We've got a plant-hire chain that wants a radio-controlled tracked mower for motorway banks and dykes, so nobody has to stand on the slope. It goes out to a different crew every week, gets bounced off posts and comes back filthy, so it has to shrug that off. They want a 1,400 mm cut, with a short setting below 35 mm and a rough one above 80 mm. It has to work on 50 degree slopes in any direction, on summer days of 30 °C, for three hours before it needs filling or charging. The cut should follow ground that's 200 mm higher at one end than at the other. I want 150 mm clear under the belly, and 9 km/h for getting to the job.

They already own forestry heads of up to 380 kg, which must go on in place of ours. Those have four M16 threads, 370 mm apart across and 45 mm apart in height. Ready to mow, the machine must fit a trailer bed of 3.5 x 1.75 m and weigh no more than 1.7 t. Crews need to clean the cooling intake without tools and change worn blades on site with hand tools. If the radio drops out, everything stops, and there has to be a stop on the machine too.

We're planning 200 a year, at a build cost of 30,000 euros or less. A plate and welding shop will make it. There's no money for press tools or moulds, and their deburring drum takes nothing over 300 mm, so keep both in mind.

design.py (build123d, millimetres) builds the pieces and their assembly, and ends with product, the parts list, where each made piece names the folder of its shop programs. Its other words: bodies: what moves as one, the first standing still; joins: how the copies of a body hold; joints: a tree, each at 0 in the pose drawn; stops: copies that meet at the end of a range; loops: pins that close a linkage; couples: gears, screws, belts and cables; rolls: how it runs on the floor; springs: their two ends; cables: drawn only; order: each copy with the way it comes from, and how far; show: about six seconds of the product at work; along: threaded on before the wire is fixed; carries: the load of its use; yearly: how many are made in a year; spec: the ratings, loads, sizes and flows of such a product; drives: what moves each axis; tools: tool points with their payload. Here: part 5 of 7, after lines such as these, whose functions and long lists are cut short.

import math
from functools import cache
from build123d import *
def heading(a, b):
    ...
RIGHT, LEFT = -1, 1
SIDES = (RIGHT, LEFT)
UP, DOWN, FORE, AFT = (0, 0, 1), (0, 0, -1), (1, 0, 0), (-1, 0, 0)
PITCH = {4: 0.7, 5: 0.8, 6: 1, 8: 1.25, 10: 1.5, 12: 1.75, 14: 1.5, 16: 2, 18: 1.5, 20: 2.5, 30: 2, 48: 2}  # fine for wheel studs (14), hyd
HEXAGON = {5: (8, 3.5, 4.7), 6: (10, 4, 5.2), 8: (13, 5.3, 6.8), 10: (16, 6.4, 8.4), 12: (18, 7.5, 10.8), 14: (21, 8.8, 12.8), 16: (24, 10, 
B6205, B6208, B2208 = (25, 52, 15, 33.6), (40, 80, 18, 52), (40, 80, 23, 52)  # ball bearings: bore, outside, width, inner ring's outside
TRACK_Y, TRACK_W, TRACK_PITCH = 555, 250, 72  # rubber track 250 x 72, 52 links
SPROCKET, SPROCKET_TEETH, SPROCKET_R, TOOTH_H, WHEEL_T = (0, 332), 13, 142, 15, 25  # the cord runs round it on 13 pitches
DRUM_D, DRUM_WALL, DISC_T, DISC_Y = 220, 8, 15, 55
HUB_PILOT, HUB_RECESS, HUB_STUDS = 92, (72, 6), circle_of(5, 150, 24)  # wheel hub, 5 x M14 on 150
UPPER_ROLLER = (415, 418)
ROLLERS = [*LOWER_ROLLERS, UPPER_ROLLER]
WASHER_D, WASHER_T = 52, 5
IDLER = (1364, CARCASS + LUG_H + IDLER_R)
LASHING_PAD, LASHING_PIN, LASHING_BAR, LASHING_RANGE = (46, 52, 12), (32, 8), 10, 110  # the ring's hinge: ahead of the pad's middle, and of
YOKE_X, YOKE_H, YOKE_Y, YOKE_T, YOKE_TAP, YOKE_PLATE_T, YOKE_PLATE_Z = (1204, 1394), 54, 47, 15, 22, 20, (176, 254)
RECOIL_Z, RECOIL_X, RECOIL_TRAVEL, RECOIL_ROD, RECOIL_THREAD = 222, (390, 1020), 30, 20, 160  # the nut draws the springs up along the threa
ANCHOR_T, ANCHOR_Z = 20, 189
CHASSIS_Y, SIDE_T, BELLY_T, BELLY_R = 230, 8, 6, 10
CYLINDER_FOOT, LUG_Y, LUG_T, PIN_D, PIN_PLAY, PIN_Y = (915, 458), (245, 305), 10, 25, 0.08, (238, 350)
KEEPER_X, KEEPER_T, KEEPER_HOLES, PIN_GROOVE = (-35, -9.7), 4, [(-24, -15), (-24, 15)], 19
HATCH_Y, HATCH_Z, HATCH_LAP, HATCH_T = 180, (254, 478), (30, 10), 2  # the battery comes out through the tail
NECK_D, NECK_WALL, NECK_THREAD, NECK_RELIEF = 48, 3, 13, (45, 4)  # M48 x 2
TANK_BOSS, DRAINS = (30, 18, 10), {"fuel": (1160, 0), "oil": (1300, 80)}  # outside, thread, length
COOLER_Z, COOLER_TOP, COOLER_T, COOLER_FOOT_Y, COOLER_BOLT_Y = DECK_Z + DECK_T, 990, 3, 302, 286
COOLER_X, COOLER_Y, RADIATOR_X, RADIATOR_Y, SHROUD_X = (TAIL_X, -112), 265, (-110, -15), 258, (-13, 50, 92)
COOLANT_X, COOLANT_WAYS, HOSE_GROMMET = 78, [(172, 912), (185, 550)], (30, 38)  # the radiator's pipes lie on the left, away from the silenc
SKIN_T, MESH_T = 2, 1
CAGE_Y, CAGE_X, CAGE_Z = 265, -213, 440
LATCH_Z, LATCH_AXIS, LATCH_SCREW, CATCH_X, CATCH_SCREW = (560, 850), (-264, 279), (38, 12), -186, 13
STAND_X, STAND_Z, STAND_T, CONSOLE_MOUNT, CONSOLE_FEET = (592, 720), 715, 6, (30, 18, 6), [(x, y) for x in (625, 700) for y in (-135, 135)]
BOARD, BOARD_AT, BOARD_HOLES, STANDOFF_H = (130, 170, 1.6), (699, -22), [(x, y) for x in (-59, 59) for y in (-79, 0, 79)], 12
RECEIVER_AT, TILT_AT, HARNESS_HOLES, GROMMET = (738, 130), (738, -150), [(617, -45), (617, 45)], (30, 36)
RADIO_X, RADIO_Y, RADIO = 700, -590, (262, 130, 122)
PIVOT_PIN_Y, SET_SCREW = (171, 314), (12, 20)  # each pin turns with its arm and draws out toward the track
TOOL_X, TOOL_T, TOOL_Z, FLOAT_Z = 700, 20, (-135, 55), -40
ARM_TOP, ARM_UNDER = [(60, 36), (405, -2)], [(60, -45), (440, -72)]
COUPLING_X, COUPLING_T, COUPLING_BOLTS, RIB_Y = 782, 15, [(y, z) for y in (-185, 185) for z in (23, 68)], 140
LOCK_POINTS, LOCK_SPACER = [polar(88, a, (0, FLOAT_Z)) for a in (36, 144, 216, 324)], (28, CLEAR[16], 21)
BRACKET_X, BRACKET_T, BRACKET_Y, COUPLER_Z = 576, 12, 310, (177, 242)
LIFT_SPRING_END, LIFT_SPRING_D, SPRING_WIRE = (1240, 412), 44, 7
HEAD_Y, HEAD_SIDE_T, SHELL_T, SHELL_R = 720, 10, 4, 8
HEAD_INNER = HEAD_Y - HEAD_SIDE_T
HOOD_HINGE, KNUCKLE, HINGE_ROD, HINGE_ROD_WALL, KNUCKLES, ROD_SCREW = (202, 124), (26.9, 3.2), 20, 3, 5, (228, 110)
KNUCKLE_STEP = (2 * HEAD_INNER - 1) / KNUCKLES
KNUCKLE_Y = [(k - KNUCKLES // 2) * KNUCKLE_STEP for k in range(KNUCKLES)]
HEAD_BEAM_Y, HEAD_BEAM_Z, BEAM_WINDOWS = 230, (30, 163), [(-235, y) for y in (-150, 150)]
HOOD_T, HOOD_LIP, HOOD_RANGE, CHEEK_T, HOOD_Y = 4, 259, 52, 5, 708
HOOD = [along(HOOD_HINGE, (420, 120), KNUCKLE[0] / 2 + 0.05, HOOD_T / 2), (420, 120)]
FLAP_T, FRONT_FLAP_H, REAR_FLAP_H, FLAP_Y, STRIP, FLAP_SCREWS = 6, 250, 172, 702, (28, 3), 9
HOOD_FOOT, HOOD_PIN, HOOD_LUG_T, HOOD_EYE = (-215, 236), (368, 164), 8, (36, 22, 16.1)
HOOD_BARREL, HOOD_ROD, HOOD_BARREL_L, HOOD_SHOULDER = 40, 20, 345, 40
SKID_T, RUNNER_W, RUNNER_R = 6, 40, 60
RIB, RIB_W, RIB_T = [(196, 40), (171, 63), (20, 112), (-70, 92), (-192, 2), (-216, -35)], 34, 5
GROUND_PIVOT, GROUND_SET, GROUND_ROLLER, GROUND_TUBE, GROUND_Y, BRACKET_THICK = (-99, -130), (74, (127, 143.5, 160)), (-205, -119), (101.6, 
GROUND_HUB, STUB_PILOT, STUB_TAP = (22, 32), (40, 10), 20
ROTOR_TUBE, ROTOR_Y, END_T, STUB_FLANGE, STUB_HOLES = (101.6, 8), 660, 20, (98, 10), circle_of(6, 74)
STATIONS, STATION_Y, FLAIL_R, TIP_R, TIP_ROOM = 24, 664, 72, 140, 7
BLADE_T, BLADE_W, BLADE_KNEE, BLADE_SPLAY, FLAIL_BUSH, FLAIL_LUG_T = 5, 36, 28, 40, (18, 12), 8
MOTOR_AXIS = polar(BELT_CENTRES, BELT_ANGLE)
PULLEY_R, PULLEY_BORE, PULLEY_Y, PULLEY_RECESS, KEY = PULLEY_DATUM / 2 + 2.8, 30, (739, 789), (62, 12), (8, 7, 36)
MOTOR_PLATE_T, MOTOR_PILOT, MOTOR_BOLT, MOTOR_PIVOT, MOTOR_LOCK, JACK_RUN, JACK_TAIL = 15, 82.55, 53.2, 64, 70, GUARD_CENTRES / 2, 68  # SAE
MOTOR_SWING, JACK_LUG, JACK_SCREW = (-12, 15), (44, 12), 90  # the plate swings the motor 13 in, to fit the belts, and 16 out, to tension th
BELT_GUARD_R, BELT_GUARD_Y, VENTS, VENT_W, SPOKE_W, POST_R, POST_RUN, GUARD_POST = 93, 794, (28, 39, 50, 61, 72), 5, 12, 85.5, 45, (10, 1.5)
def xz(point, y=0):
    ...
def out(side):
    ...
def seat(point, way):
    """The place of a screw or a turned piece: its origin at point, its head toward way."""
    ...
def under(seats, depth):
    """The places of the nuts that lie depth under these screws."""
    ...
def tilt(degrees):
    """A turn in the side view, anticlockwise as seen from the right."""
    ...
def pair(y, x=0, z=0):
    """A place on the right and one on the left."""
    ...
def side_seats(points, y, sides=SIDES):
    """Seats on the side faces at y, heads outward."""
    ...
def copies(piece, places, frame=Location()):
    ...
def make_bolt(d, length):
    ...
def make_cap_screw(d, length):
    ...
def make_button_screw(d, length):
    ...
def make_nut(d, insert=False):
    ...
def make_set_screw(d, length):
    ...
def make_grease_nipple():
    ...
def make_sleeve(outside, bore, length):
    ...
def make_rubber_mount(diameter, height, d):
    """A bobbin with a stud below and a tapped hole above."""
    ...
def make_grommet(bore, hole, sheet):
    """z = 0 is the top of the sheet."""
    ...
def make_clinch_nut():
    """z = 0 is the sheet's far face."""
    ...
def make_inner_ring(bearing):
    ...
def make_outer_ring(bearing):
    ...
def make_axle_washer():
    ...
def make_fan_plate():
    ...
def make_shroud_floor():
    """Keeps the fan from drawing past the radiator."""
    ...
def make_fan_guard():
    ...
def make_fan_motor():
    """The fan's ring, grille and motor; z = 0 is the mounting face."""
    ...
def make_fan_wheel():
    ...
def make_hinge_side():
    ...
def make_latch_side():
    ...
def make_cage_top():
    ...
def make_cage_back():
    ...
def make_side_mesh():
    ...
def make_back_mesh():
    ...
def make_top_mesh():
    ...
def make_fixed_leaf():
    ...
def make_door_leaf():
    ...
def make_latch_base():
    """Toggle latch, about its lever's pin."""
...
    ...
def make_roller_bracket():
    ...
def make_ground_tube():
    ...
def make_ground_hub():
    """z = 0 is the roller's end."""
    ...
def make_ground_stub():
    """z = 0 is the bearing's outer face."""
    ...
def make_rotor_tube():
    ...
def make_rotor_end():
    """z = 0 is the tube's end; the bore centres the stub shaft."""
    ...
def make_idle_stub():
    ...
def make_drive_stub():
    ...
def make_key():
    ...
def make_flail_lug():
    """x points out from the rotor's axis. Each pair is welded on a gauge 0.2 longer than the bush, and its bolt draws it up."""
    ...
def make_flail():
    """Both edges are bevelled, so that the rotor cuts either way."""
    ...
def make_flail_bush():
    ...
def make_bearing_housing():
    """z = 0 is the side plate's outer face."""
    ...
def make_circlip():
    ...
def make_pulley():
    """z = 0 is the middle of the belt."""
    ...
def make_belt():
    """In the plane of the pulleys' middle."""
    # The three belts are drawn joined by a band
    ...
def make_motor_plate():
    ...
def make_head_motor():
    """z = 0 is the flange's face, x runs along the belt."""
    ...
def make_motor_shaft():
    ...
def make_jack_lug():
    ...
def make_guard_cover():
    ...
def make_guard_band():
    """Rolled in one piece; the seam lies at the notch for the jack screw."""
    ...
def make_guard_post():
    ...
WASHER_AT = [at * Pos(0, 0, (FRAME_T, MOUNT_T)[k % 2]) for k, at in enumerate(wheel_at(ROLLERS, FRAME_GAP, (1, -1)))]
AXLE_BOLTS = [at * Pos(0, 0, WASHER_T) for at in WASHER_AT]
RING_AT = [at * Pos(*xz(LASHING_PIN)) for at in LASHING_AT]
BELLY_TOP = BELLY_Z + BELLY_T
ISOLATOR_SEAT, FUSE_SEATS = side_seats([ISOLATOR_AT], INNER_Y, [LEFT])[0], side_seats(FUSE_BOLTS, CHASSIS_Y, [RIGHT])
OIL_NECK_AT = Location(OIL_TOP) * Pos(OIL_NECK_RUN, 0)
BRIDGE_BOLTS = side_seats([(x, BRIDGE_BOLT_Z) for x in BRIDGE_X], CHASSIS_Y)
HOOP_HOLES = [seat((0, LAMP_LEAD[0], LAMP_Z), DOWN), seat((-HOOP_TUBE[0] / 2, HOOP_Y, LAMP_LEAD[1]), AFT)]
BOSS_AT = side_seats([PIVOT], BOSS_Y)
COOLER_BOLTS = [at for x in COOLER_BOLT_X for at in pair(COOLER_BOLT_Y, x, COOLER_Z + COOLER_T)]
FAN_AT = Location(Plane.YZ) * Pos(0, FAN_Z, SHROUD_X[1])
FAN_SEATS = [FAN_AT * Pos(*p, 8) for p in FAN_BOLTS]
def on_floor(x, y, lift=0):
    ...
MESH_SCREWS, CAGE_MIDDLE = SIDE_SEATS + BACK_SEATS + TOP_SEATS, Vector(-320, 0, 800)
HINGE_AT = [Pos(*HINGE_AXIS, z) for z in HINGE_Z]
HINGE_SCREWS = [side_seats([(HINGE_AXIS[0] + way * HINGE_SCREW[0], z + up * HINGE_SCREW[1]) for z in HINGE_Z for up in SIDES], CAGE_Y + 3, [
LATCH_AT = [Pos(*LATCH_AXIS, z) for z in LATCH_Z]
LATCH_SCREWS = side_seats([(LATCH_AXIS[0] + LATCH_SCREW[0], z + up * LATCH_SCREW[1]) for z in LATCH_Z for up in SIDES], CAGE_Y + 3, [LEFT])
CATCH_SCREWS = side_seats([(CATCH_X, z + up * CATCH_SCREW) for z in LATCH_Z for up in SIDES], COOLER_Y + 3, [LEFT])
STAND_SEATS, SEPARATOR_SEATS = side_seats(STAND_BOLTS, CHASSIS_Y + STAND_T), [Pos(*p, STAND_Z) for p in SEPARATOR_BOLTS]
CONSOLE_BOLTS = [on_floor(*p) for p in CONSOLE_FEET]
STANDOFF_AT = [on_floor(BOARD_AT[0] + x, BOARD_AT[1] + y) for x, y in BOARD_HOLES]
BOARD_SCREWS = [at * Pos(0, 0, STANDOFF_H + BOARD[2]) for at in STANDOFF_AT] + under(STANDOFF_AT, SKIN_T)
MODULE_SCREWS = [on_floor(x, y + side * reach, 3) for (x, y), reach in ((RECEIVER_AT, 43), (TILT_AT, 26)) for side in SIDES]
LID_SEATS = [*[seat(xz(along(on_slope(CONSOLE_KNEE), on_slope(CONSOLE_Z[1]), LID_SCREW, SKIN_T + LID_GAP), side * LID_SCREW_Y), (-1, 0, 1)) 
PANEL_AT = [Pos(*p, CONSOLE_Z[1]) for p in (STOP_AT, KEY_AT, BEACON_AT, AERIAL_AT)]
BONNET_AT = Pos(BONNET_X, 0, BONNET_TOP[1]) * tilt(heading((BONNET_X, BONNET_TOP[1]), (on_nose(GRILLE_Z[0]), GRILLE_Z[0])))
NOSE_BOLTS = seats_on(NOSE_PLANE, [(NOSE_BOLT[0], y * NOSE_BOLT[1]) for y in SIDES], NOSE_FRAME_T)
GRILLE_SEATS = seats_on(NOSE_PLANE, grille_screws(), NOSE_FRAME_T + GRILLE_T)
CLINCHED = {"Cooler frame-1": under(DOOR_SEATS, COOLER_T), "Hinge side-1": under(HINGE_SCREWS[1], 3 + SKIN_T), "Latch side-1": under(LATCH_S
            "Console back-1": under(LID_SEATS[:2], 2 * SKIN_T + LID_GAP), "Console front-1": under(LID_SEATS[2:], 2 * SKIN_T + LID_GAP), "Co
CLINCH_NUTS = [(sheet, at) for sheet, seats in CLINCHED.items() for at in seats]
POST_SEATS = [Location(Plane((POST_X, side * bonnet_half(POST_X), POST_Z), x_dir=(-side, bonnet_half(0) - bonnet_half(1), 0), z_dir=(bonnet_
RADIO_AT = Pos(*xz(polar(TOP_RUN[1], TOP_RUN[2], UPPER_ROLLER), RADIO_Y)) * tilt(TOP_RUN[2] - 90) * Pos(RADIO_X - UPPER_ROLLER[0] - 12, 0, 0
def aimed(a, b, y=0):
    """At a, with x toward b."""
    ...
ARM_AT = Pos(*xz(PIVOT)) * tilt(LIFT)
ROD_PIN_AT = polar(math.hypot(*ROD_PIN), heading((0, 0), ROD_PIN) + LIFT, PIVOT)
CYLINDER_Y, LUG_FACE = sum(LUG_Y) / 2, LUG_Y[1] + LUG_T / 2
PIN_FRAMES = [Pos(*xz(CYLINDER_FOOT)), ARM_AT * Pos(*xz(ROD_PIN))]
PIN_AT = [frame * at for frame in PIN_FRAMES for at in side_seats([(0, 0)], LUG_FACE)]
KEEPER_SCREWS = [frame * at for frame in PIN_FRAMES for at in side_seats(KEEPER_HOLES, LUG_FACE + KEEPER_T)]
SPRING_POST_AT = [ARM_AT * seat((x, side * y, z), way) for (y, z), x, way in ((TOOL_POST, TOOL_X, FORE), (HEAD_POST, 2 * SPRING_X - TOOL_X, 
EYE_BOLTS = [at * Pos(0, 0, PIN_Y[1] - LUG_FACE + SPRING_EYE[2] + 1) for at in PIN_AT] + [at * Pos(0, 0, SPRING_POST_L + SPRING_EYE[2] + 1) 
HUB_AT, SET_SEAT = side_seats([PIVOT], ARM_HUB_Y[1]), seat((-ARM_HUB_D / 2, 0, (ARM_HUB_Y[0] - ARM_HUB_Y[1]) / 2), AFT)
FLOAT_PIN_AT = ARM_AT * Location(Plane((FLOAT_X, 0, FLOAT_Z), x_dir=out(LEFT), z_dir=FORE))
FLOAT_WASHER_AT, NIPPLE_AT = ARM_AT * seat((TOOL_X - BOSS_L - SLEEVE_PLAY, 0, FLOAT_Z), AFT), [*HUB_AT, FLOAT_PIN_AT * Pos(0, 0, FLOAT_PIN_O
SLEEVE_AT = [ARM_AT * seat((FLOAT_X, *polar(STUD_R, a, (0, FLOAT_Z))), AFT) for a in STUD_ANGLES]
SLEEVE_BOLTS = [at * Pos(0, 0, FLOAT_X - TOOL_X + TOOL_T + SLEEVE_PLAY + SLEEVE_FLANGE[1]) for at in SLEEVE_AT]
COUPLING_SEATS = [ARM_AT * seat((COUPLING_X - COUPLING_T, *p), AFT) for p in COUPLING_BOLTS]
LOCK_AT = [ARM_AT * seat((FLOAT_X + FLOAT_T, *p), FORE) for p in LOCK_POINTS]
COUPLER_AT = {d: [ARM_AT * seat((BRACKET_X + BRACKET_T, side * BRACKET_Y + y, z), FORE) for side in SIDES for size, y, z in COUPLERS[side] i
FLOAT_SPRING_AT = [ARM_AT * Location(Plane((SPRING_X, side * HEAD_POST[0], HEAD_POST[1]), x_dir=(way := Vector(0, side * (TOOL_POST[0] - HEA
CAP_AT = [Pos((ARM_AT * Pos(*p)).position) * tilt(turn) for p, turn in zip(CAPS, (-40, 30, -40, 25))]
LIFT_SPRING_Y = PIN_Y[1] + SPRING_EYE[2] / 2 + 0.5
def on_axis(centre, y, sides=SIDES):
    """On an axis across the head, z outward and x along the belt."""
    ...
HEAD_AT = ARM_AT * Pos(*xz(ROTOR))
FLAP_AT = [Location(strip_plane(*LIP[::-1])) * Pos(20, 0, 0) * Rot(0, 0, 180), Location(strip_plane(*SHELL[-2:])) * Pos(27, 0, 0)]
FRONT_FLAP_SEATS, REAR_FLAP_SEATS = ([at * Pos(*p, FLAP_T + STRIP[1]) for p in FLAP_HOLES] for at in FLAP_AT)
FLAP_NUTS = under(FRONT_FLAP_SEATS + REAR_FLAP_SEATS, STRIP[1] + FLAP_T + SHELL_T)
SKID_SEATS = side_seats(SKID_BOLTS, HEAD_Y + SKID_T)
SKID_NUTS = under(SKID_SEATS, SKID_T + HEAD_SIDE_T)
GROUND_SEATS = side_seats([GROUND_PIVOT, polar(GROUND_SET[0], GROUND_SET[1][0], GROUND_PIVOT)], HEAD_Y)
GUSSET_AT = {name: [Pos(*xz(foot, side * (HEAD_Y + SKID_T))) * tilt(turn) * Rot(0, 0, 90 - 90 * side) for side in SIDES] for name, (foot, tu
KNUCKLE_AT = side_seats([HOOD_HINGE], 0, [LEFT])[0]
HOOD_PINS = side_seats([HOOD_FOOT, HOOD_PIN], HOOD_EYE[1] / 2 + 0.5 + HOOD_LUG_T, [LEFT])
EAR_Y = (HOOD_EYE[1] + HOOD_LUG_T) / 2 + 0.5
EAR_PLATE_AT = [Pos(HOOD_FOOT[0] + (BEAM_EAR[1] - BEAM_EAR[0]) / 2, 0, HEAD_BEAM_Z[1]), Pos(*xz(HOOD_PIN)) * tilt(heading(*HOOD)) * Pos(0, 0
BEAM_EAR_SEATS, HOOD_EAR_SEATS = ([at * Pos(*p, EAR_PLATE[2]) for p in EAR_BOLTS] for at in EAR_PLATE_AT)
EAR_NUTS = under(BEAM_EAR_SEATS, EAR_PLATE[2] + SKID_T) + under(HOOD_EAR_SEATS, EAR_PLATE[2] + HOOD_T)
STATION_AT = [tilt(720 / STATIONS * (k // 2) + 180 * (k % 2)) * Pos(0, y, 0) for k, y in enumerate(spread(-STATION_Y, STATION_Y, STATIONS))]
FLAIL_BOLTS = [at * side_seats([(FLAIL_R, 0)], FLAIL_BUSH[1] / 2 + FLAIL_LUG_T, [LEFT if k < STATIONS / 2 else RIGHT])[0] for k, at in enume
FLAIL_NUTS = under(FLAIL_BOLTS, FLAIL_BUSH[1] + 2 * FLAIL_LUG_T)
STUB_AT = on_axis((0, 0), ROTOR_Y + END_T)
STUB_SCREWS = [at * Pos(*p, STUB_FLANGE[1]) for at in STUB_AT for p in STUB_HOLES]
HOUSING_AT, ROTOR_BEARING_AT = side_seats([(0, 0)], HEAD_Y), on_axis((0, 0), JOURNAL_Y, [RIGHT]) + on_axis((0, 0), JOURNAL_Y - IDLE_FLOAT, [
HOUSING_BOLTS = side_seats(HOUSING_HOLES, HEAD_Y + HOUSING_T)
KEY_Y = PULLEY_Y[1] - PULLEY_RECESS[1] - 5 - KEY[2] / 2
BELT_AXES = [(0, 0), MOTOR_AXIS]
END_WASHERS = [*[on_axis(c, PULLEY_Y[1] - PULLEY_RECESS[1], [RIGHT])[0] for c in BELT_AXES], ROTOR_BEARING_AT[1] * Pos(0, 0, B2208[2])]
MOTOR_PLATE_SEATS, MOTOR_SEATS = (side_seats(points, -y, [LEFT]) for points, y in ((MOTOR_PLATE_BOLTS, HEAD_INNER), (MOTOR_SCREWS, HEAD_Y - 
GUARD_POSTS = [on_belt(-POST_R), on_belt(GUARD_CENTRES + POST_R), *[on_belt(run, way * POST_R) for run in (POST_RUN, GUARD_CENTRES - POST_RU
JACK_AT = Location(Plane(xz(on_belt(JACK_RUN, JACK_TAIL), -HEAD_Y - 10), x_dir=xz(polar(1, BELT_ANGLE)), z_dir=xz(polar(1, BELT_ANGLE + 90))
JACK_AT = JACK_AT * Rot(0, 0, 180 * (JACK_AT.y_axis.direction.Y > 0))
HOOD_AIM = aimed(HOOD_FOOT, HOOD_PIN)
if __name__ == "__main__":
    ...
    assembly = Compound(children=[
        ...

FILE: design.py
        Pos() * make_fan_plate(),  # Fan plate-1
        Pos() * make_shroud_floor(),  # Shroud floor-1
        *copies(make_grommet(*HOSE_GROMMET, COOLER_T), [seat((SHROUD_X[1], *way), FORE) for way in COOLANT_WAYS]),  # Hose grommet
        Pos() * make_fan_guard(),  # Fan guard-1
        FAN_AT * make_fan_motor(),  # Fan motor-1
        FAN_AT * make_fan_wheel(),  # Fan wheel-1
        *copies(make_bolt(6, 20), FAN_SEATS),  # Fan screw
        *copies(make_nut(6, True), under(FAN_SEATS, 8 + COOLER_T)),  # Fan nut
        *copies(make_bolt(8, 12), COOLER_BOLTS),  # Deck bolt
        Pos(0, SKIN_T / 2 - CAGE_Y, 0) * make_hinge_side(),  # Hinge side-1
        Pos(0, CAGE_Y - SKIN_T / 2, 0) * make_latch_side(),  # Latch side-1
        Pos() * make_cage_top(),  # Cage top-1
        Pos() * make_cage_back(),  # Cage back-1
        *copies(make_side_mesh(), pair(CAGE_Y - SKIN_T - MESH_T / 2)),  # Side mesh
        Pos() * make_back_mesh(),  # Back mesh-1
        Pos() * make_top_mesh(),  # Top mesh-1
        *copies(make_button_screw(5, 10), MESH_SCREWS),  # Mesh screw
        *copies(make_nut(5, True), under(MESH_SCREWS, SKIN_T + MESH_T)),  # Mesh nut
        *copies(make_fixed_leaf(), HINGE_AT),  # Fixed leaf
        *copies(make_door_leaf(), HINGE_AT),  # Door leaf
        *copies(make_button_screw(5, 8), HINGE_SCREWS[0] + HINGE_SCREWS[1]),  # Hinge screw
        *copies(make_latch_base(), LATCH_AT),  # Latch base
        *copies(make_latch_lever(), LATCH_AT),  # Latch lever
        *copies(make_latch_catch(), [Pos(CATCH_X, COOLER_Y, z) for z in LATCH_Z]),  # Latch catch
        *copies(make_button_screw(5, 8), CATCH_SCREWS + LATCH_SCREWS),  # Latch screw
        Pos() * make_console_stand(),  # Console stand-1
        *copies(make_bolt(8, 16), STAND_SEATS + SEPARATOR_SEATS),  # Stand bolt
        Pos() * make_water_separator(),  # Water separator-1
        *copies(make_rubber_mount(*CONSOLE_MOUNT), [Pos(*p, STAND_Z) for p in CONSOLE_FEET]),  # Console mount
        *copies(make_bolt(6, 10), CONSOLE_BOLTS),  # Console bolt
        Pos() * make_console_tub(),  # Console tub-1
        Pos() * make_console_back(),  # Console back-1
        Pos() * make_console_front(),  # Console front-1
        Pos() * make_console_lid(),  # Console lid-1
        Pos() * make_lid_seal(),  # Lid seal-1
        *copies(make_grommet(*GROMMET, SKIN_T), [on_floor(*p) for p in HARNESS_HOLES]),  # Grommet
        *copies(make_button_screw(5, 10), LID_SEATS + MODULE_SCREWS),  # Console screw
        *copies(make_clinch_nut(), [at for _, at in CLINCH_NUTS]),  # Clinch nut
        PANEL_AT[0] * make_stop_button(),  # Stop button-1
        PANEL_AT[1] * make_key_switch(),  # Key switch-1
        PANEL_AT[2] * make_beacon(),  # Beacon-1
        PANEL_AT[3] * make_aerial(),  # Aerial-1
        *copies(make_sleeve(30, 22, 7), under(PANEL_AT[:2], SKIN_T)),  # Panel ring
        *copies(make_nut(10), under(PANEL_AT[2:], SKIN_T)),  # Panel nut
        on_floor(*BOARD_AT, STANDOFF_H) * make_controller_board(),  # Controller board-1
        *copies(make_board_spacer(), STANDOFF_AT),  # Board spacer
        *copies(make_cap_screw(4, 6), BOARD_SCREWS),  # Board screw
        on_floor(*RECEIVER_AT) * make_receiver(),  # Receiver-1
        on_floor(*TILT_AT) * make_tilt_sensor(),  # Tilt sensor-1
        BONNET_AT * make_bonnet(),  # Bonnet-1
        Pos() * make_nose_frame(),  # Nose frame-1
        Pos() * make_grille(),  # Grille-1
        *copies(make_button_screw(5, 8), GRILLE_SEATS),  # Grille screw
        *copies(make_bonnet_post(), [at * Pos(0, 0, -SKIN_T) for at in POST_SEATS]),  # Bonnet post
        *copies(make_bolt(6, 10), NOSE_BOLTS + POST_SEATS),  # Bonnet bolt
        RADIO_AT * make_transmitter(),  # Transmitter-1
        RADIO_AT * Pos(0, 0, RADIO[2]) * make_control_deck(),  # Control deck-1
        *copies(make_strap_clip(), side_seats([(x, RADIO[2] - 16) for x in (-64, 64)], RADIO[1] / 2, [RIGHT]), RADIO_AT),  # Strap clip
        *copies(make_arm_plate(), [Pos(0, side * y, 0) for side in SIDES for y in LUG_Y], ARM_AT),  # Arm plate
        *copies(make_arm_web(), [aimed(*edge, side * CYLINDER_Y) * Pos(0, 0, inward) for side in SIDES for edge, inward in ((ARM_TOP, -10), (ARM_UNDER, 10))], ARM_AT),  # Arm web
        *copies(make_arm_hub(), HUB_AT),  # Arm hub
        *copies(make_pivot_pin(), HUB_AT),  # Pivot pin
        *copies(make_set_screw(*SET_SCREW), [at * SET_SEAT for at in HUB_AT]),  # Hub screw
        *copies(make_grease_nipple(), NIPPLE_AT),  # Grease nipple
        ARM_AT * make_tool_plate(),  # Tool plate-1
        *copies(make_tool_rib(), [Pos(0, 0, FLOAT_Z) * Rot(turn, 0, 0) for turn in (180, 0)], ARM_AT),  # Tool rib
        *copies(make_spring_post(), SPRING_POST_AT),  # Spring post
        *copies(make_cylinder_pin(), PIN_AT),  # Cylinder pin
        *copies(make_keeper(), [frame * at for frame in PIN_FRAMES for at in pair(LUG_FACE + KEEPER_T / 2)]),  # Keeper
        *copies(make_bolt(8, 12), KEEPER_SCREWS),  # Keeper screw
        *copies(make_lift_barrel(), [aimed(CYLINDER_FOOT, ROD_PIN_AT, side * CYLINDER_Y) for side in SIDES]),  # Lift barrel
        *copies(make_lift_rod(), [aimed(CYLINDER_FOOT, ROD_PIN_AT, side * CYLINDER_Y) * Pos(math.dist(CYLINDER_FOOT, ROD_PIN_AT), 0, 0) for side in SIDES]),  # Lift rod
        *copies(make_lift_spring(), [aimed(CYLINDER_FOOT, LIFT_SPRING_END, side * LIFT_SPRING_Y) for side in SIDES]),  # Lift spring
        *copies(make_float_spring(), FLOAT_SPRING_AT),  # Float spring
        *copies(make_eye_bolt(), EYE_BOLTS),  # Eye bolt
        ARM_AT * Pos(BRACKET_X, -BRACKET_Y, 0) * make_right_bracket(),  # Right bracket-1
        ARM_AT * Pos(BRACKET_X, BRACKET_Y, 0) * make_left_bracket(),  # Left bracket-1
        *copies(make_large_coupler(), COUPLER_AT[30]),  # Large coupler
        *copies(make_small_coupler(), COUPLER_AT[18]),  # Small coupler
        *copies(make_bulkhead_nut(30), under(COUPLER_AT[30], BRACKET_T)),  # Large coupler nut
        *copies(make_bulkhead_nut(18), under(COUPLER_AT[18], BRACKET_T)),  # Small coupler nut
        *copies(make_dust_cap(), CAP_AT),  # Dust cap
        ARM_AT * make_float_plate(),  # Float plate-1
        FLOAT_PIN_AT * make_float_pin(),  # Float pin-1
        FLOAT_WASHER_AT * make_axle_washer(),  # Float washer-1
        FLOAT_WASHER_AT * Pos(0, 0, WASHER_T) * make_bolt(12, 30),  # Float bolt-1
        *copies(make_thrust_ring(), SLEEVE_AT),  # Thrust ring
        *copies(make_float_sleeve(), SLEEVE_AT),  # Float sleeve
        *copies(make_bolt(12, 45), SLEEVE_BOLTS),  # Sleeve bolt
        *copies(make_float_rib(), pair(RIB_Y), ARM_AT),  # Float rib
        ARM_AT * make_coupling_plate(),  # Coupling plate-1
        *copies(make_bolt(16, 35), COUPLING_SEATS),  # Coupling bolt
        *copies(make_lock_spacer(), LOCK_AT),  # Lock spacer
        *copies(make_bolt(16, 35), [at * Pos(0, 0, LOCK_SPACER[2]) for at in LOCK_AT]),  # Lock bolt
        HEAD_AT * Pos(0, HEAD_SIDE_T / 2 - HEAD_Y, 0) * make_right_side(),  # Right side-1
        HEAD_AT * Pos(0, HEAD_Y - HEAD_SIDE_T / 2, 0) * make_left_side(),  # Left side-1
        HEAD_AT * make_shell(),  # Shell-1
        HEAD_AT * make_shell_brace(),  # Shell brace-1
        HEAD_AT * make_beam_back(),  # Beam back-1
        HEAD_AT * make_beam_top(),  # Beam top-1
        *copies(make_beam_end(), pair(HEAD_BEAM_Y - SKID_T / 2), HEAD_AT),  # Beam end
        *copies(make_beam_ear(), pair(EAR_Y, *HOOD_FOOT), HEAD_AT),  # Beam ear
        *copies(make_knuckle(), [Pos(0, 0, y - (KNUCKLE_STEP - 1) / 2) for y in KNUCKLE_Y], HEAD_AT * KNUCKLE_AT),  # Knuckle
        HEAD_AT * KNUCKLE_AT * make_hinge_rod(),  # Hinge rod-1
        HEAD_AT * Pos(0, -HEAD_Y - 2, 0) * make_rod_flag(),  # Rod flag-1
        *copies(make_bolt(8, 12), side_seats([ROD_SCREW], HEAD_Y + 4, [RIGHT]), HEAD_AT),  # Flag screw
        HEAD_AT * make_hood(),  # Hood-1
        *copies(make_hood_cheek(), pair(HOOD_Y - CHEEK_T / 2), HEAD_AT),  # Hood cheek
        *copies(make_hood_rib(), pair(EAR_Y), HEAD_AT),  # Hood rib
        *copies(make_hood_ear(), [at * tilt(heading(*HOOD)) for at in pair(EAR_Y, *HOOD_PIN)], HEAD_AT),  # Hood ear
        *copies(make_ear_plate(), EAR_PLATE_AT, HEAD_AT),  # Ear plate
        *copies(make_bolt(8, 25), BEAM_EAR_SEATS + HOOD_EAR_SEATS, HEAD_AT),  # Ear bolt
        *copies(make_nut(8, True), EAR_NUTS, HEAD_AT),  # Ear nut
        HEAD_AT * HOOD_AIM * make_hood_barrel(),  # Hood barrel-1
        HEAD_AT * HOOD_AIM * Pos(math.dist(HOOD_FOOT, HOOD_PIN), 0, 0) * make_hood_rod(),  # Hood rod-1
        *copies(make_hood_pin(), HOOD_PINS, HEAD_AT),  # Hood pin
        *copies(make_sleeve(24, 13, 2.5), under(HOOD_PINS, HOOD_SHOULDER), HEAD_AT),  # Hood washer
        *copies(make_nut(12, True), under(HOOD_PINS, HOOD_SHOULDER + 2.5), HEAD_AT),  # Hood nut
        HEAD_AT * FLAP_AT[0] * make_front_flap(),  # Front flap-1
        HEAD_AT * FLAP_AT[1] * make_rear_flap(),  # Rear flap-1
        *copies(make_flap_strip(), [at * Pos(0, 0, FLAP_T) for at in FLAP_AT], HEAD_AT),  # Flap strip
        *copies(make_bolt(6, 20), FRONT_FLAP_SEATS + REAR_FLAP_SEATS, HEAD_AT),  # Flap screw
        *copies(make_nut(6, True), FLAP_NUTS, HEAD_AT),  # Flap nut
        *copies(make_skid_plate(), pair(HEAD_Y + SKID_T / 2), HEAD_AT),  # Skid plate
        *copies(make_runner(), pair(HEAD_Y + RUNNER_W / 2), HEAD_AT),  # Runner
        *copies(make_short_gusset(), GUSSET_AT["Short"], HEAD_AT),  # Short gusset
        *copies(make_middle_gusset(), GUSSET_AT["Middle"], HEAD_AT),  # Middle gusset
        *copies(make_tall_gusset(), GUSSET_AT["Tall"], HEAD_AT),  # Tall gusset
        *copies(make_bolt(12, 35), SKID_SEATS, HEAD_AT),  # Skid bolt
        *copies(make_nut(12, True), SKID_NUTS, HEAD_AT),  # Skid nut
        HEAD_AT * Pos(0, HEAD_Y + RIB_W / 2, 0) * make_arch_rib(),  # Arch rib-1
        HEAD_AT * Pos(0, -HEAD_Y - RIB_W / 2, 0) * make_front_rib(),  # Front rib-1
        HEAD_AT * Pos(0, -HEAD_Y - RIB_W / 2, 0) * make_rear_rib(),  # Rear rib-1
        *copies(make_roller_bracket(), pair(HEAD_INNER - BRACKET_THICK / 2), HEAD_AT),  # Roller bracket
        *copies(make_bolt(12, 25), GROUND_SEATS, HEAD_AT),  # Bracket bolt
        HEAD_AT * on_axis(GROUND_ROLLER, GROUND_HUB[0] - GROUND_Y)[0] * make_ground_tube(),  # Ground tube-1
        *copies(make_ground_hub(), on_axis(GROUND_ROLLER, GROUND_Y), HEAD_AT),  # Ground hub

        *copies(make_ground_stub(), on_axis(GROUND_ROLLER, GROUND_Y), HEAD_AT),  # Ground stub
        *copies(make_inner_ring(B6205), on_axis(GROUND_ROLLER, GROUND_Y - B6205[2]), HEAD_AT),  # Inner ring 6205
        *copies(make_outer_ring(B6205), on_axis(GROUND_ROLLER, GROUND_Y - B6205[2]), HEAD_AT),  # Outer ring 6205
        HEAD_AT * on_axis((0, 0), -ROTOR_Y)[0] * make_rotor_tube(),  # Rotor tube-1
        *copies(make_rotor_end(), on_axis((0, 0), ROTOR_Y), HEAD_AT),  # Rotor end
        HEAD_AT * STUB_AT[0] * make_drive_stub(),  # Drive stub-1
        HEAD_AT * STUB_AT[1] * make_idle_stub(),  # Idle stub-1
        *copies(make_cap_screw(10, 25), STUB_SCREWS, HEAD_AT),  # Stub screw
        *copies(make_flail_lug(), [at * y for at in STATION_AT for y in pair((FLAIL_BUSH[1] + FLAIL_LUG_T) / 2)], HEAD_AT),  # Flail lug
        *copies(make_flail(), [at * Pos(FLAIL_R, 0, 0) * Rot(turn, 0, 0) * Pos(0, 0.3, 0) for at in STATION_AT for turn in (180, 0)], HEAD_AT),  # Flail
        *copies(make_flail_bush(), [at * Pos(0, 0, -FLAIL_LUG_T - FLAIL_BUSH[1]) for at in FLAIL_BOLTS], HEAD_AT),  # Flail bush
        *copies(make_bolt(12, 45), FLAIL_BOLTS, HEAD_AT),  # Flail bolt
        *copies(make_nut(12, True), FLAIL_NUTS, HEAD_AT),  # Flail nut
        *copies(make_bearing_housing(), HOUSING_AT, HEAD_AT),  # Bearing housing
        *copies(make_bolt(10, 20), HOUSING_BOLTS, HEAD_AT),  # Housing bolt
        *copies(make_inner_ring(B2208), ROTOR_BEARING_AT, HEAD_AT),  # Inner ring 2208
        *copies(make_outer_ring(B2208), ROTOR_BEARING_AT, HEAD_AT),  # Outer ring 2208
        HEAD_AT * ROTOR_BEARING_AT[0] * make_circlip(),  # Circlip-1
        *copies(make_pulley(), [on_axis(c, sum(PULLEY_Y) / 2)[0] for c in BELT_AXES], HEAD_AT),  # Pulley
        *copies(make_key(), [on_axis(c, KEY_Y)[0] for c in BELT_AXES], HEAD_AT),  # Key
        *copies(make_axle_washer(), END_WASHERS, HEAD_AT),  # End washer
        *copies(make_bolt(12, 30), [at * Pos(0, 0, WASHER_T) for at in END_WASHERS], HEAD_AT),  # End bolt
        HEAD_AT * aimed((0, 0), MOTOR_AXIS, -sum(PULLEY_Y) / 2) * make_belt(),  # Belt-1
        HEAD_AT * Pos(0, -HEAD_Y - MOTOR_PLATE_T / 2, 0) * make_motor_plate(),  # Motor plate-1
        *copies(make_bolt(10, 20), MOTOR_PLATE_SEATS, HEAD_AT),  # Motor plate bolt
        HEAD_AT * on_axis(MOTOR_AXIS, HEAD_Y)[0] * make_head_motor(),  # Head motor-1
        HEAD_AT * on_axis(MOTOR_AXIS, HEAD_Y)[0] * make_motor_shaft(),  # Motor shaft-1
        *copies(make_cap_screw(10, 25), MOTOR_SEATS, HEAD_AT),  # Motor screw
        HEAD_AT * JACK_AT * Pos(0, 0, JACK_LUG[0]) * make_jack_lug(),  # Jack lug-1
        HEAD_AT * JACK_AT * Pos(0, 0, JACK_SCREW) * make_bolt(10, JACK_SCREW),  # Jack screw-1
        HEAD_AT * JACK_AT * Pos(0, 0, JACK_LUG[0]) * make_nut(10),  # Jack nut-1
        HEAD_AT * Pos(0, -BELT_GUARD_Y, 0) * make_guard_cover(),  # Guard cover-1
        HEAD_AT * aimed((0, 0), MOTOR_AXIS, -HEAD_Y) * make_guard_band(),  # Guard band-1
        *copies(make_guard_post(), side_seats(GUARD_POSTS, HEAD_Y, [RIGHT]), HEAD_AT),  # Guard post
        *copies(make_bolt(6, 80), side_seats(GUARD_POSTS, BELT_GUARD_Y, [RIGHT]), HEAD_AT),  # Guard screw
    ])


S235, S355, C45, CRMO, WEAR = "mild steel S235", "structural steel S355", "steel C45", "alloy steel 42CrMo4", "wear steel 450 HB"
IRON, DUCTILE, BRONZE, RUBBER = "cast iron", "ductile iron", "phosphor bronze", "rubber NR"
DARK, BLACK, YELLOW, ZINC = "#4b4e58 paint", "#25272c paint", "#f7b21e paint", "zinc steel"


def made(material, finish, *names):
    return {name: {"folder": name.lower().replace(" ", "_"), "material": material, "finish": finish} for name in names}


def standard(size, *names):
    return {name: {"bought": size, "finish": ZINC} for name in names}


def locked(size, *names):
    """Screws in tapped holes of what turns or shakes."""
    return standard(f"{size} with locking patch", *names)


def unit(name, finish, grams, material="steel", **more):
    return {"bought": name, "finish": finish, "material": material, "grams": grams, **more}


def threads(d, seats, depth, skip=0, male=False):
    """The threads of a bought unit under these screw seats."""
    return [{"male": male, "d": d, "pitch": PITCH[d], "from": tuple((at * Pos(0, 0, -skip)).position), "to": tuple((at * Pos(0, 0, -skip - depth)).position)} for at in seats]


def rubber_mount(diameter, height, d, grams, kind="rubber mount"):
    return unit(f"{kind} {diameter} x {height}, M{d}", "black rubber", grams, threads=threads(d, [Pos(0, 0, height)], 1.8 * d) + threads(d, [Pos()], d, male=True))


def each(name, count, group=0):
    """The names of count copies; group 1 gives the next so many."""
    return [f"{name}-{group * count + k + 1}" for k in range(count)]


def joined(kind, base, *others):
    return [[other, base, kind] for other in others]


def put(names, way=UP, travel=300, frame=Location()):
    return {"put": [names] if isinstance(names, str) else names, "from": tuple((Rot(*frame.orientation) * Pos(*way)).position), "travel": travel}


def bring(names, *moves, frame=Location(), **more):
    """A step of several straight moves, from the place outward."""
    return {"put": [names] if isinstance(names, str) else names, "path": [tuple((Rot(*frame.orientation) * Pos(*move)).position) for move in moves], **more}


def drive_in(name, seats, travel=40, frame=Location(), first=0):
    """A step for each direction in which these screws or nuts go on."""
    ways = {}
    for k, at in enumerate(seats):
        ways.setdefault(tuple(round(c, 6) for c in (frame * at).z_axis.direction), []).append(f"{name}-{first + k + 1}")
    return [put(names, way, travel) for way, names in ways.items()]


def clinch_nuts(sheet):
    return [f"Clinch nut-{k + 1}" for k, (host, _) in enumerate(CLINCH_NUTS) if host == sheet]


def clinch(*sheets):
    """The steps that press these sheets' nuts in."""
    return [step for sheet in sheets for step in drive_in("Clinch nut", CLINCHED[sheet], 10, first=[host for host, _ in CLINCH_NUTS].index(sheet))]


def group(name, *steps):
    return {"group": name, "steps": list(steps)}


def hinge(name, on, moves, at, axis=(0, 1, 0), **more):
    return {"name": name, "type": "hinge", "on": on, "moves": moves, "at": tuple(at), "axis": tuple(axis), **more}


pieces, bodies, joins, joints, couples, stops, loops, springs, drives, cables = {}, {"chassis": []}, [], [], [], [], [], [], [], []

# Undercarriage
WHEEL_MOTOR = "two-speed radial-piston wheel motor 470 / 235 cm3, 350 bar, with spring-applied disc brake 2500 Nm and wheel studs M14 x 1.5, 10.9"
LASHING = "weld-on lashing point 20 kN, hinged, with friction spring and a stop at 110 degrees"
BEARING_6205, BEARING_6208 = "sealed ball bearing 6205-2RS C3, 25 x 52 x 15", "sealed ball bearing 6208-2RS C3, 40 x 80 x 18"  # wide clearance, as both rings are pressed
pieces |= made(S355, DARK, "Mount plate", "Frame plate", "Tower plate", "Frame top", "Frame floor", "Tower back", "Tower roof", "Spring anchor", "Guide bar",
               "Idler disc", "Idler hub", "Yoke arm", "Yoke plate", "Sprocket drum", "Sprocket disc")
pieces |= made(S235, DARK, "Rear cover", "Front cover") | made(WEAR, DARK, "Sprocket ring") | made(DUCTILE, DARK, "Roller") | made("spring steel", BLACK, "Recoil spring", "Inner recoil spring")
pieces |= made(C45, "blackened steel", "Roller axle", "Idler axle") | made(S235, ZINC, "Axle washer", "Roller spacer", "Idler spacer")
pieces |= locked("ISO4017 M6x8", "Cover screw") | locked("ISO4017 M12x30", "Axle bolt", "Track motor bolt") | locked("ISO4017 M12x35", "Adjuster bolt")
pieces |= locked("ISO4762 M8x30", "Yoke screw") | standard("ISO7040 M20", "Recoil nut")
pieces |= {
    "Inner ring 6205": unit(BEARING_6205, "steel", 45),
    "Outer ring 6205": unit(BEARING_6205, "steel", 85),
    "Inner ring 6208": unit(BEARING_6208, "steel", 120),
    "Outer ring 6208": unit(BEARING_6208, "steel", 250),
    "Roller seal": unit("shaft seal DIN 3760 AS 32 x 52 x 7, NBR, packed with grease", "black rubber", 14, "rubber NBR"),
    "Idler seal": unit("shaft seal DIN 3760 AS 50 x 80 x 8, NBR, packed with grease", "black rubber", 35, "rubber NBR"),
    "Lashing pad": unit(LASHING, DARK, 240, S355),
    "Lashing ring": unit(LASHING, DARK, 120, S355),
    # Five nuts at 190 Nm draw 75 kN each on the disc's masked faces, which carry 4,200 Nm by friction
    "Wheel nut": unit("flanged wheel nut M14 x 1.5, class 10", ZINC, 38, threads=threads(14, [Pos(0, 0, HEXAGON[14][2] + 2)], HEXAGON[14][2] + 2)),
    "Track": unit("steel-cord rubber track 250 x 72 x 52 links, high lugs", "#55565e rubber", 62000, "rubber"),
    "Track motor": unit(WHEEL_MOTOR, BLACK, 30000),
    "Hub cap": unit(WHEEL_MOTOR, YELLOW, 300),
    "Track hub": unit(WHEEL_MOTOR, DARK, 8000, threads=threads(14, [Pos(*p, DISC_Y + DISC_T + 18) for p in HUB_STUDS], 28, male=True)),
    "Track adjuster": unit("grease track adjuster 36 mm with recoil rod and spring guide", BLACK, 8000, threads=threads(12, [seat((YOKE_X[0] - YOKE_PLATE_T, 0, 0), FORE)], 26)
                           + threads(RECOIL_ROD, [seat((RECOIL_X[0] - ANCHOR_T - RECOIL_THREAD, 0, 0), AFT)], RECOIL_THREAD + 6, male=True)),
}
track_frames, running_gear, covers_and_tracks = [], [], []
for k, (side, hand) in enumerate(zip(SIDES, ("right", "left"))):
    n, outward, inward = k + 1, out(side), out(-side)
    guides, pads, rings = each("Guide bar", 4, k), each("Lashing pad", 2, k), each("Lashing ring", 2, k)
    joins += joined("weld", f"Mount plate-{n}", f"Frame top-{n}", f"Frame floor-{n}", f"Spring anchor-{n}", f"Tower back-{n}", f"Tower roof-{n}", *guides[:2])
    joins += joined("weld", f"Frame plate-{n}", f"Frame top-{n}", f"Frame floor-{n}", f"Spring anchor-{n}", f"Tower plate-{n}", *guides[2:], *pads)
    joins += joined("weld", f"Tower plate-{n}", f"Tower back-{n}", f"Tower roof-{n}") + joined("weld", f"Sprocket drum-{n}", f"Sprocket ring-{n}", f"Sprocket disc-{n}")
    joins += joined("weld", f"Idler hub-{n}", f"Idler disc-{n}") + joined("press", f"Track hub-{n}", f"Hub cap-{n}")
    track_frames += [
        group(f"{hand} outer side", put(f"Frame plate-{n}"), put(f"Tower plate-{n}"), put(guides[2:], inward, 40), *[put(list(point), outward, 40) for point in zip(pads, rings)]),
        group(f"{hand} track frame", put(f"Mount plate-{n}"), put(guides[:2], outward, 40), put([f"Frame top-{n}", f"Frame floor-{n}"], outward), put(f"Spring anchor-{n}", outward),
              put(f"Tower back-{n}", outward), put(f"Tower roof-{n}", outward), put(f"@{hand} outer side", outward)),
        put(f"@{hand} track frame", outward)]
    for end, pad, ring, at in zip(("rear", "front"), pads, rings, RING_AT[2 * k:]):
        name = f"{hand} {end} lashing ring"
        bodies[name] = [ring]
        joints += [hinge(name, "chassis", name, at.position, -at.y_axis.direction, range=[0, LASHING_RANGE], holds_by=[pad, ring])]

    def bearings(size, wheel, hub, shaft, kind):
        """Presses a wheel's two bearings and seals on; gives what turns with the hub, what stands with the axle, and the steps."""
        outer, inner, spacers, seals = (each(name, 2, wheel) for name in (f"Outer ring {size}", f"Inner ring {size}", f"{kind} spacer", f"{kind} seal"))
        joins.extend(joined("press", hub, *outer, *seals) + joined("press", shaft, *inner))
        return outer + seals, inner + spacers, [put([outer[0], inner[0]], outward, 60), put(shaft, inward, 160), put([outer[1], inner[1]], inward, 60),
                                                *[put(name, way, 40) for names in (seals, spacers) for name, way in zip(names, (outward, inward))]]

    outer, inner, steps = bearings(6208, k, f"Idler hub-{n}", f"Idler axle-{n}", "Idler")
    arms = each("Yoke arm", 2, k)
    bodies[f"{hand} yoke"] = [f"Yoke plate-{n}", *arms, *each("Yoke screw", 4, k), f"Idler axle-{n}", *inner, f"Track adjuster-{n}", f"Adjuster bolt-{n}", f"Recoil nut-{n}"]
    bodies[f"{hand} idler"] = [f"Idler disc-{n}", f"Idler hub-{n}", *outer]
    bodies[f"{hand} sprocket"] = [f"Track hub-{n}", f"Hub cap-{n}", f"Sprocket ring-{n}", f"Sprocket drum-{n}", f"Sprocket disc-{n}", *each("Wheel nut", 5, k)]
    joints += [hinge(f"{hand} track", "chassis", f"{hand} sprocket", xz(SPROCKET, side * TRACK_Y)),
               {"name": f"{hand} recoil", "type": "slide", "on": "chassis", "moves": f"{hand} yoke", "at": xz(IDLER, side * TRACK_Y), "axis": FORE, "range": [-RECOIL_TRAVEL, 0]},
               hinge(f"{hand} idler", f"{hand} yoke", f"{hand} idler", xz(IDLER, side * TRACK_Y))]
    # 470 cm3 give 1,700 Nm at 250 bar and 2,350 Nm at 350 bar, 31 kN of pull in all; 43 L/min turn the half displacement at 182 rpm, 10.2 km/h.
    # Torque and speed are separate limits: when the engine's speed sags, the board takes the track pumps back
    drives += [{"joint": f"{hand} track", "by": [f"Track motor-{n}", f"Track hub-{n}"], "rated": 1700, "peak": 2350, "speed": 1090, "brake": True}]
    stops += [{"joint": f"{hand} recoil", "at": at, "between": [f"{name}-{n}", f"Spring anchor-{n}"]} for at, name in ((0, "Recoil nut"), (-RECOIL_TRAVEL, "Track adjuster"))]
    springs += [{"copy": f"{name}-{n}", "from": ["chassis", (RECOIL_X[0], side * TRACK_Y, RECOIL_Z)], "to": [f"{hand} yoke", (RECOIL_X[1], side * TRACK_Y, RECOIL_Z)]}
                for name in ("Recoil spring", "Inner recoil spring")]
    couples += [{"follows": f"{hand} idler", "drive": f"{hand} track", "between": [f"Idler disc-{n}", f"Sprocket ring-{n}"], "belt": f"Track-{n}"}]
    running_gear += [
        group(f"{hand} idler wheel", put(f"Idler hub-{n}"), put(f"Idler disc-{n}", outward, 100), *steps, put(arms[0], out(RIGHT), 40), put(arms[1], out(LEFT), 40)),
        group(f"{hand} tensioner", put(f"Yoke plate-{n}"), put(f"Track adjuster-{n}", AFT, 40), put(f"Adjuster bolt-{n}", FORE, 40), put(f"@{hand} idler wheel", FORE, 60),
              put(each("Yoke screw", 4, k), AFT, 40), put(f"Inner recoil spring-{n}", AFT, 870), put(f"Recoil spring-{n}", AFT, 870)),
        put(f"@{hand} tensioner", FORE, 1340), put(f"Recoil nut-{n}", AFT, RECOIL_THREAD + 5)]
    for j, centre in enumerate(ROLLERS):
        m, name = k * len(ROLLERS) + j, f"{hand} roller {j + 1}"
        outer, inner, steps = bearings(6205, m, f"Roller-{m + 1}", f"Roller axle-{m + 1}", "Roller")
        bodies[name] = [f"Roller-{m + 1}", *outer]
        joints += [hinge(name, "chassis", name, xz(centre, side * TRACK_Y))]
        couples += [{"follows": name, "drive": f"{hand} track", "between": [f"Roller-{m + 1}", f"Sprocket ring-{n}"], "belt": f"Track-{n}"}]
        running_gear += [group(name, put(f"Roller-{m + 1}"), *steps), put(f"@{name}", UP if centre == UPPER_ROLLER else DOWN, 150)]
    running_gear += [put([f"Track motor-{n}", f"Track hub-{n}", f"Hub cap-{n}"], outward), put(each("Track motor bolt", 6, k), outward, 40),
                     group(f"{hand} sprocket", put(f"Sprocket ring-{n}"), put(f"Sprocket drum-{n}", outward, 60), put(f"Sprocket disc-{n}", outward, 60)),
                     put(f"@{hand} sprocket", outward, 150), put(each("Wheel nut", 5, k), outward, 40)]
    # The endless track is levered over sprocket and idler with the adjuster let down, then tensioned with grease
    covers_and_tracks += [put([f"Rear cover-{n}", f"Front cover-{n}"], outward, 40), put(each("Cover screw", 4, k), outward, 40), {"put": [f"Track-{n}"], "in_place": "wound"}]
running_gear += drive_in("Axle washer", WASHER_AT, 20) + drive_in("Axle bolt", AXLE_BOLTS)

# Chassis, hoop and tanks. Plate is MAG-welded in jigs; the tanks are TIG-welded all round and leak-tested
pieces |= made(S355, BLACK, "Chassis side", "Belly", "Nose plate", "Cross beam", "Pivot boss", "Pedestal gusset", "Pedestal top", "Cylinder lug", "Deck rail", "Engine shelf", "Hoop", "Hoop foot", "Lamp tab")
pieces |= made(S235, BLACK, "Battery tray", "Battery strap", "Fuel tank floor", "Fuel tank cover", "Fuel tank foot", "Filler neck", "Oil tank floor", "Oil tank cover", "Oil neck", "Tank bridge",
               "Fuel pipe", "Fuel pot", "Suction pipe", "Return pipe", "Oil baffle", "Tank boss", "Hatch")
pieces |= made(BRONZE, "bronze", "Pivot bush")
pieces |= locked("ISO4017 M12x25", "Hoop bolt") | locked("ISO4017 M6x10", "Lamp bolt") | locked("ISO4017 M6x12", "Tank bolt") | locked("ISO4017 M8x16", "Bridge bolt")
pieces |= locked("ISO4017 M8x12", "Strap bolt") | locked("ISO4017 M8x20", "Fuse box bolt") | locked("ISO4017 M6x8", "Hatch screw")
PANEL_THREAD = {"d": 22, "pitch": 1.5, "from": (0, 0, 0)}
RING_NUT = unit("ring nut M22 x 1.5", "black plastic", 4, "PA6", threads=[{**PANEL_THREAD, "male": False, "to": (0, 0, 7)}])
pieces |= {
    "Isolator": unit("battery isolator switch 12 V 250 A with removable key, IP67", "black plastic", 160, "PA6", threads=[{**PANEL_THREAD, "male": True, "to": (0, 0, 20)}]),
    "Isolator ring": RING_NUT,
    "Fuse box": unit("sealed fuse box with earth bar and MIDI fuses 125 A, 80 A and 30 A", "black plastic", 220, "PA6", threads=threads(8, FUSE_SEATS, 16, SIDE_T)),
    "Battery pad": unit("self-adhesive EPDM foam pad 40 x 50 x 6", "black rubber", 2, "foam"),
    "Lead grommet": unit("cable grommet 6.4 x 12 for 3 mm sheet", "black rubber", 1, "rubber EPDM"),
    "Lamp": unit("LED light bar 12 V 36 W", "aluminium", 550, "aluminium"),
    "Battery": unit("starter battery 12 V 70 Ah, lead-acid AGM, spill-proof", "black plastic", 18000, "PP"),
    "Tank cap": unit("vented tank cap M48 x 2 with NBR seal and roll-over valve", "stainless steel", 90, threads=threads(NECK_D, [Pos()], NECK_THREAD - 1)),
    "Drain plug": unit("screw plug DIN 908 M18 x 1.5 with NBR seal", ZINC, 30, threads=threads(TANK_BOSS[1], [Pos()], 12, male=True)),
    "Level sender": unit("capacitive level sender 150 mm for diesel and oil, 5 V, M18 x 1.5 with NBR seal, IP67", "aluminium", 110, "aluminium", threads=threads(TANK_BOSS[1], [Pos()], 12, male=True)),
}
for k in range(2):
    n, gussets = k + 1, each("Pedestal gusset", 2, k)
    joins += joined("weld", f"Chassis side-{n}", "Belly-1", "Nose plate-1", "Cross beam-1", "Cross beam-2", f"Pivot boss-{n}", f"Deck rail-{n}", *gussets, f"Engine shelf-{n}", f"Engine shelf-{n + 2}")
    joins += joined("weld", f"Mount plate-{n}", "Cross beam-1", "Cross beam-2") + joined("weld", "Cross beam-2", *gussets) + joined("weld", f"Pedestal top-{n}", *gussets, f"Bonnet post-{n}", f"Chassis side-{n}")
    joins += joined("weld", gussets[1], *each("Cylinder lug", 2, k)) + joined("weld", "Hoop-1", f"Hoop foot-{n}", f"Lamp tab-{n}") + joined("weld", "Oil tank floor-1", f"Tank bridge-{n}")
joins += [[f"Pivot bush-{n}", f"Pivot boss-{n}", "press"] for n in (1, 2)] + joined("weld", "Belly-1", "Nose plate-1", "Battery tray-1")
joins += joined("weld", "Fuel tank floor-1", "Fuel tank cover-1", "Fuel tank foot-1", "Fuel pot-1", "Tank boss-1") + joined("weld", "Fuel tank cover-1", "Filler neck-1", "Tank boss-3", *each("Fuel pipe", 2))
joins += joined("weld", "Oil tank cover-1", "Oil tank floor-1", "Oil neck-1", "Tank boss-4") + joined("weld", "Oil tank floor-1", "Suction pipe-1", "Oil baffle-1", "Tank boss-2", *each("Return pipe", 2))
joins += joined("glue", "Battery strap-1", *each("Battery pad", 2))
chassis_steps = [put("Belly-1"), put("Battery tray-1"), put("Nose plate-1", FORE), *[put(f"Chassis side-{k + 1}", out(side)) for k, side in enumerate(SIDES)], put(each("Cross beam", 2), out(RIGHT), 1000),
                 put(each("Engine shelf", 4)), put(each("Deck rail", 2)), *drive_in("Pivot boss", BOSS_AT, 100), put(each("Pedestal gusset", 4)),
                 put(["Cylinder lug-1", "Cylinder lug-3"], FORE, 100), put(["Cylinder lug-2", "Cylinder lug-4"], FORE, 100), put(each("Pedestal top", 2)), put(each("Bonnet post", 2)),
                 *track_frames, *drive_in("Pivot bush", BOSS_AT, 100)]
tank_steps = [group("fuel tank", put("Fuel tank floor-1"), put(["Fuel tank foot-1", "Tank boss-1"], DOWN), put("Fuel pot-1"), put("Fuel tank cover-1"), put(["Filler neck-1", "Tank boss-3", *each("Fuel pipe", 2)]),
                    put("Drain plug-1", DOWN, 30), put("Level sender-1", UP, 170)),
              bring("@fuel tank", (0, 0, 92), (-60, 0, 0), (0, 0, 500)), put(each("Tank bolt", 4), UP, 30),
              bring("Isolator-1", (0, -100, 0), (0, 0, 600)), put("Isolator ring-1", out(LEFT), 50), put("Fuse box-1", out(LEFT), 40), put(each("Fuse box bolt", 2), out(RIGHT), 30)]
# In service the leads come off the poles, the strap is unbolted through the hatch and pushed forward, away from the poles, and the battery leaves by the way that it came
battery_steps = [bring("Battery-1", (0, 0, HATCH_Z[0] + 6 - BELLY_TOP), (-400, 0, 0)), group("strap", put("Battery strap-1"), put(each("Battery pad", 2), DOWN, 220)),
                 put("@strap", UP, 500), put(each("Strap bolt", 2), UP, 30), put("Hatch-1", AFT, 40), put(each("Hatch screw", 4), AFT, 20)]
oil_tank_steps = [group("oil tank", put("Oil tank floor-1"), put([*each("Tank bridge", 2), "Return pipe-1", "Tank boss-2"], DOWN), put("Return pipe-2", AFT, 60), put(["Suction pipe-1", "Oil baffle-1"]),
                        put("Oil tank cover-1"), put(["Oil neck-1", "Tank boss-4"], UP, 60, OIL_NECK_AT), put("Drain plug-2", DOWN, 30), put("Level sender-2", UP, 170, OIL_NECK_AT), put("Tank cap-2", UP, 40, OIL_NECK_AT)),
                  put("@oil tank", UP, 600), *drive_in("Bridge bolt", BRIDGE_BOLTS)]
hoop_steps = [group("hoop", put("Hoop-1"), put(each("Hoop foot", 2) + each("Lamp tab", 2), DOWN, 40), *drive_in("Lead grommet", HOOP_HOLES, 20),
                    put("Lamp-1", DOWN, 60), put(each("Lamp bolt", 2), DOWN, 30)), put("@hoop", UP, 800), put(each("Hoop bolt", 8), UP, 40)]

# Engine, pumps and cooling
FAN = "brushless fan motor 12 V 850 W with its driver, tip ring, finger grille and reversible 385 mm wheel"
pieces |= made(S235, DARK, "Heat shield", "Tail pipe", "Upper guard", "Right guard", "Left guard", "Cooler frame", "Radiator frame", "Shroud", "Shroud floor", "Fan plate", "Fan guard")
pieces |= made(S355, BLACK, "Pump foot") | made(S235, BLACK, "Pump bearer")
pieces |= locked("ISO4017 M10x25", "Engine bolt") | locked("ISO4017 M12x35", "Pump bolt") | locked("ISO4017 M8x20", "Valve bolt", "Cleaner bolt")
pieces |= locked("ISO4017 M6x12", "Upper guard screw", "Cooler screw") | locked("ISO4017 M8x10", "Guard bolt") | locked("ISO4017 M8x12", "Deck bolt") | locked("ISO4017 M8x16", "Radiator screw", "Bearer bolt") | locked("ISO7380 M5x12", "Clip screw")
pieces |= standard("ISO4017 M8x25 with serrated head", "Silencer bolt") | standard("ISO4017 M6x12 with serrated head", "Shield screw")  # too hot for a patch
pieces |= standard("ISO4017 M6x20", "Fan screw") | standard("ISO7040 M6", "Fan nut")
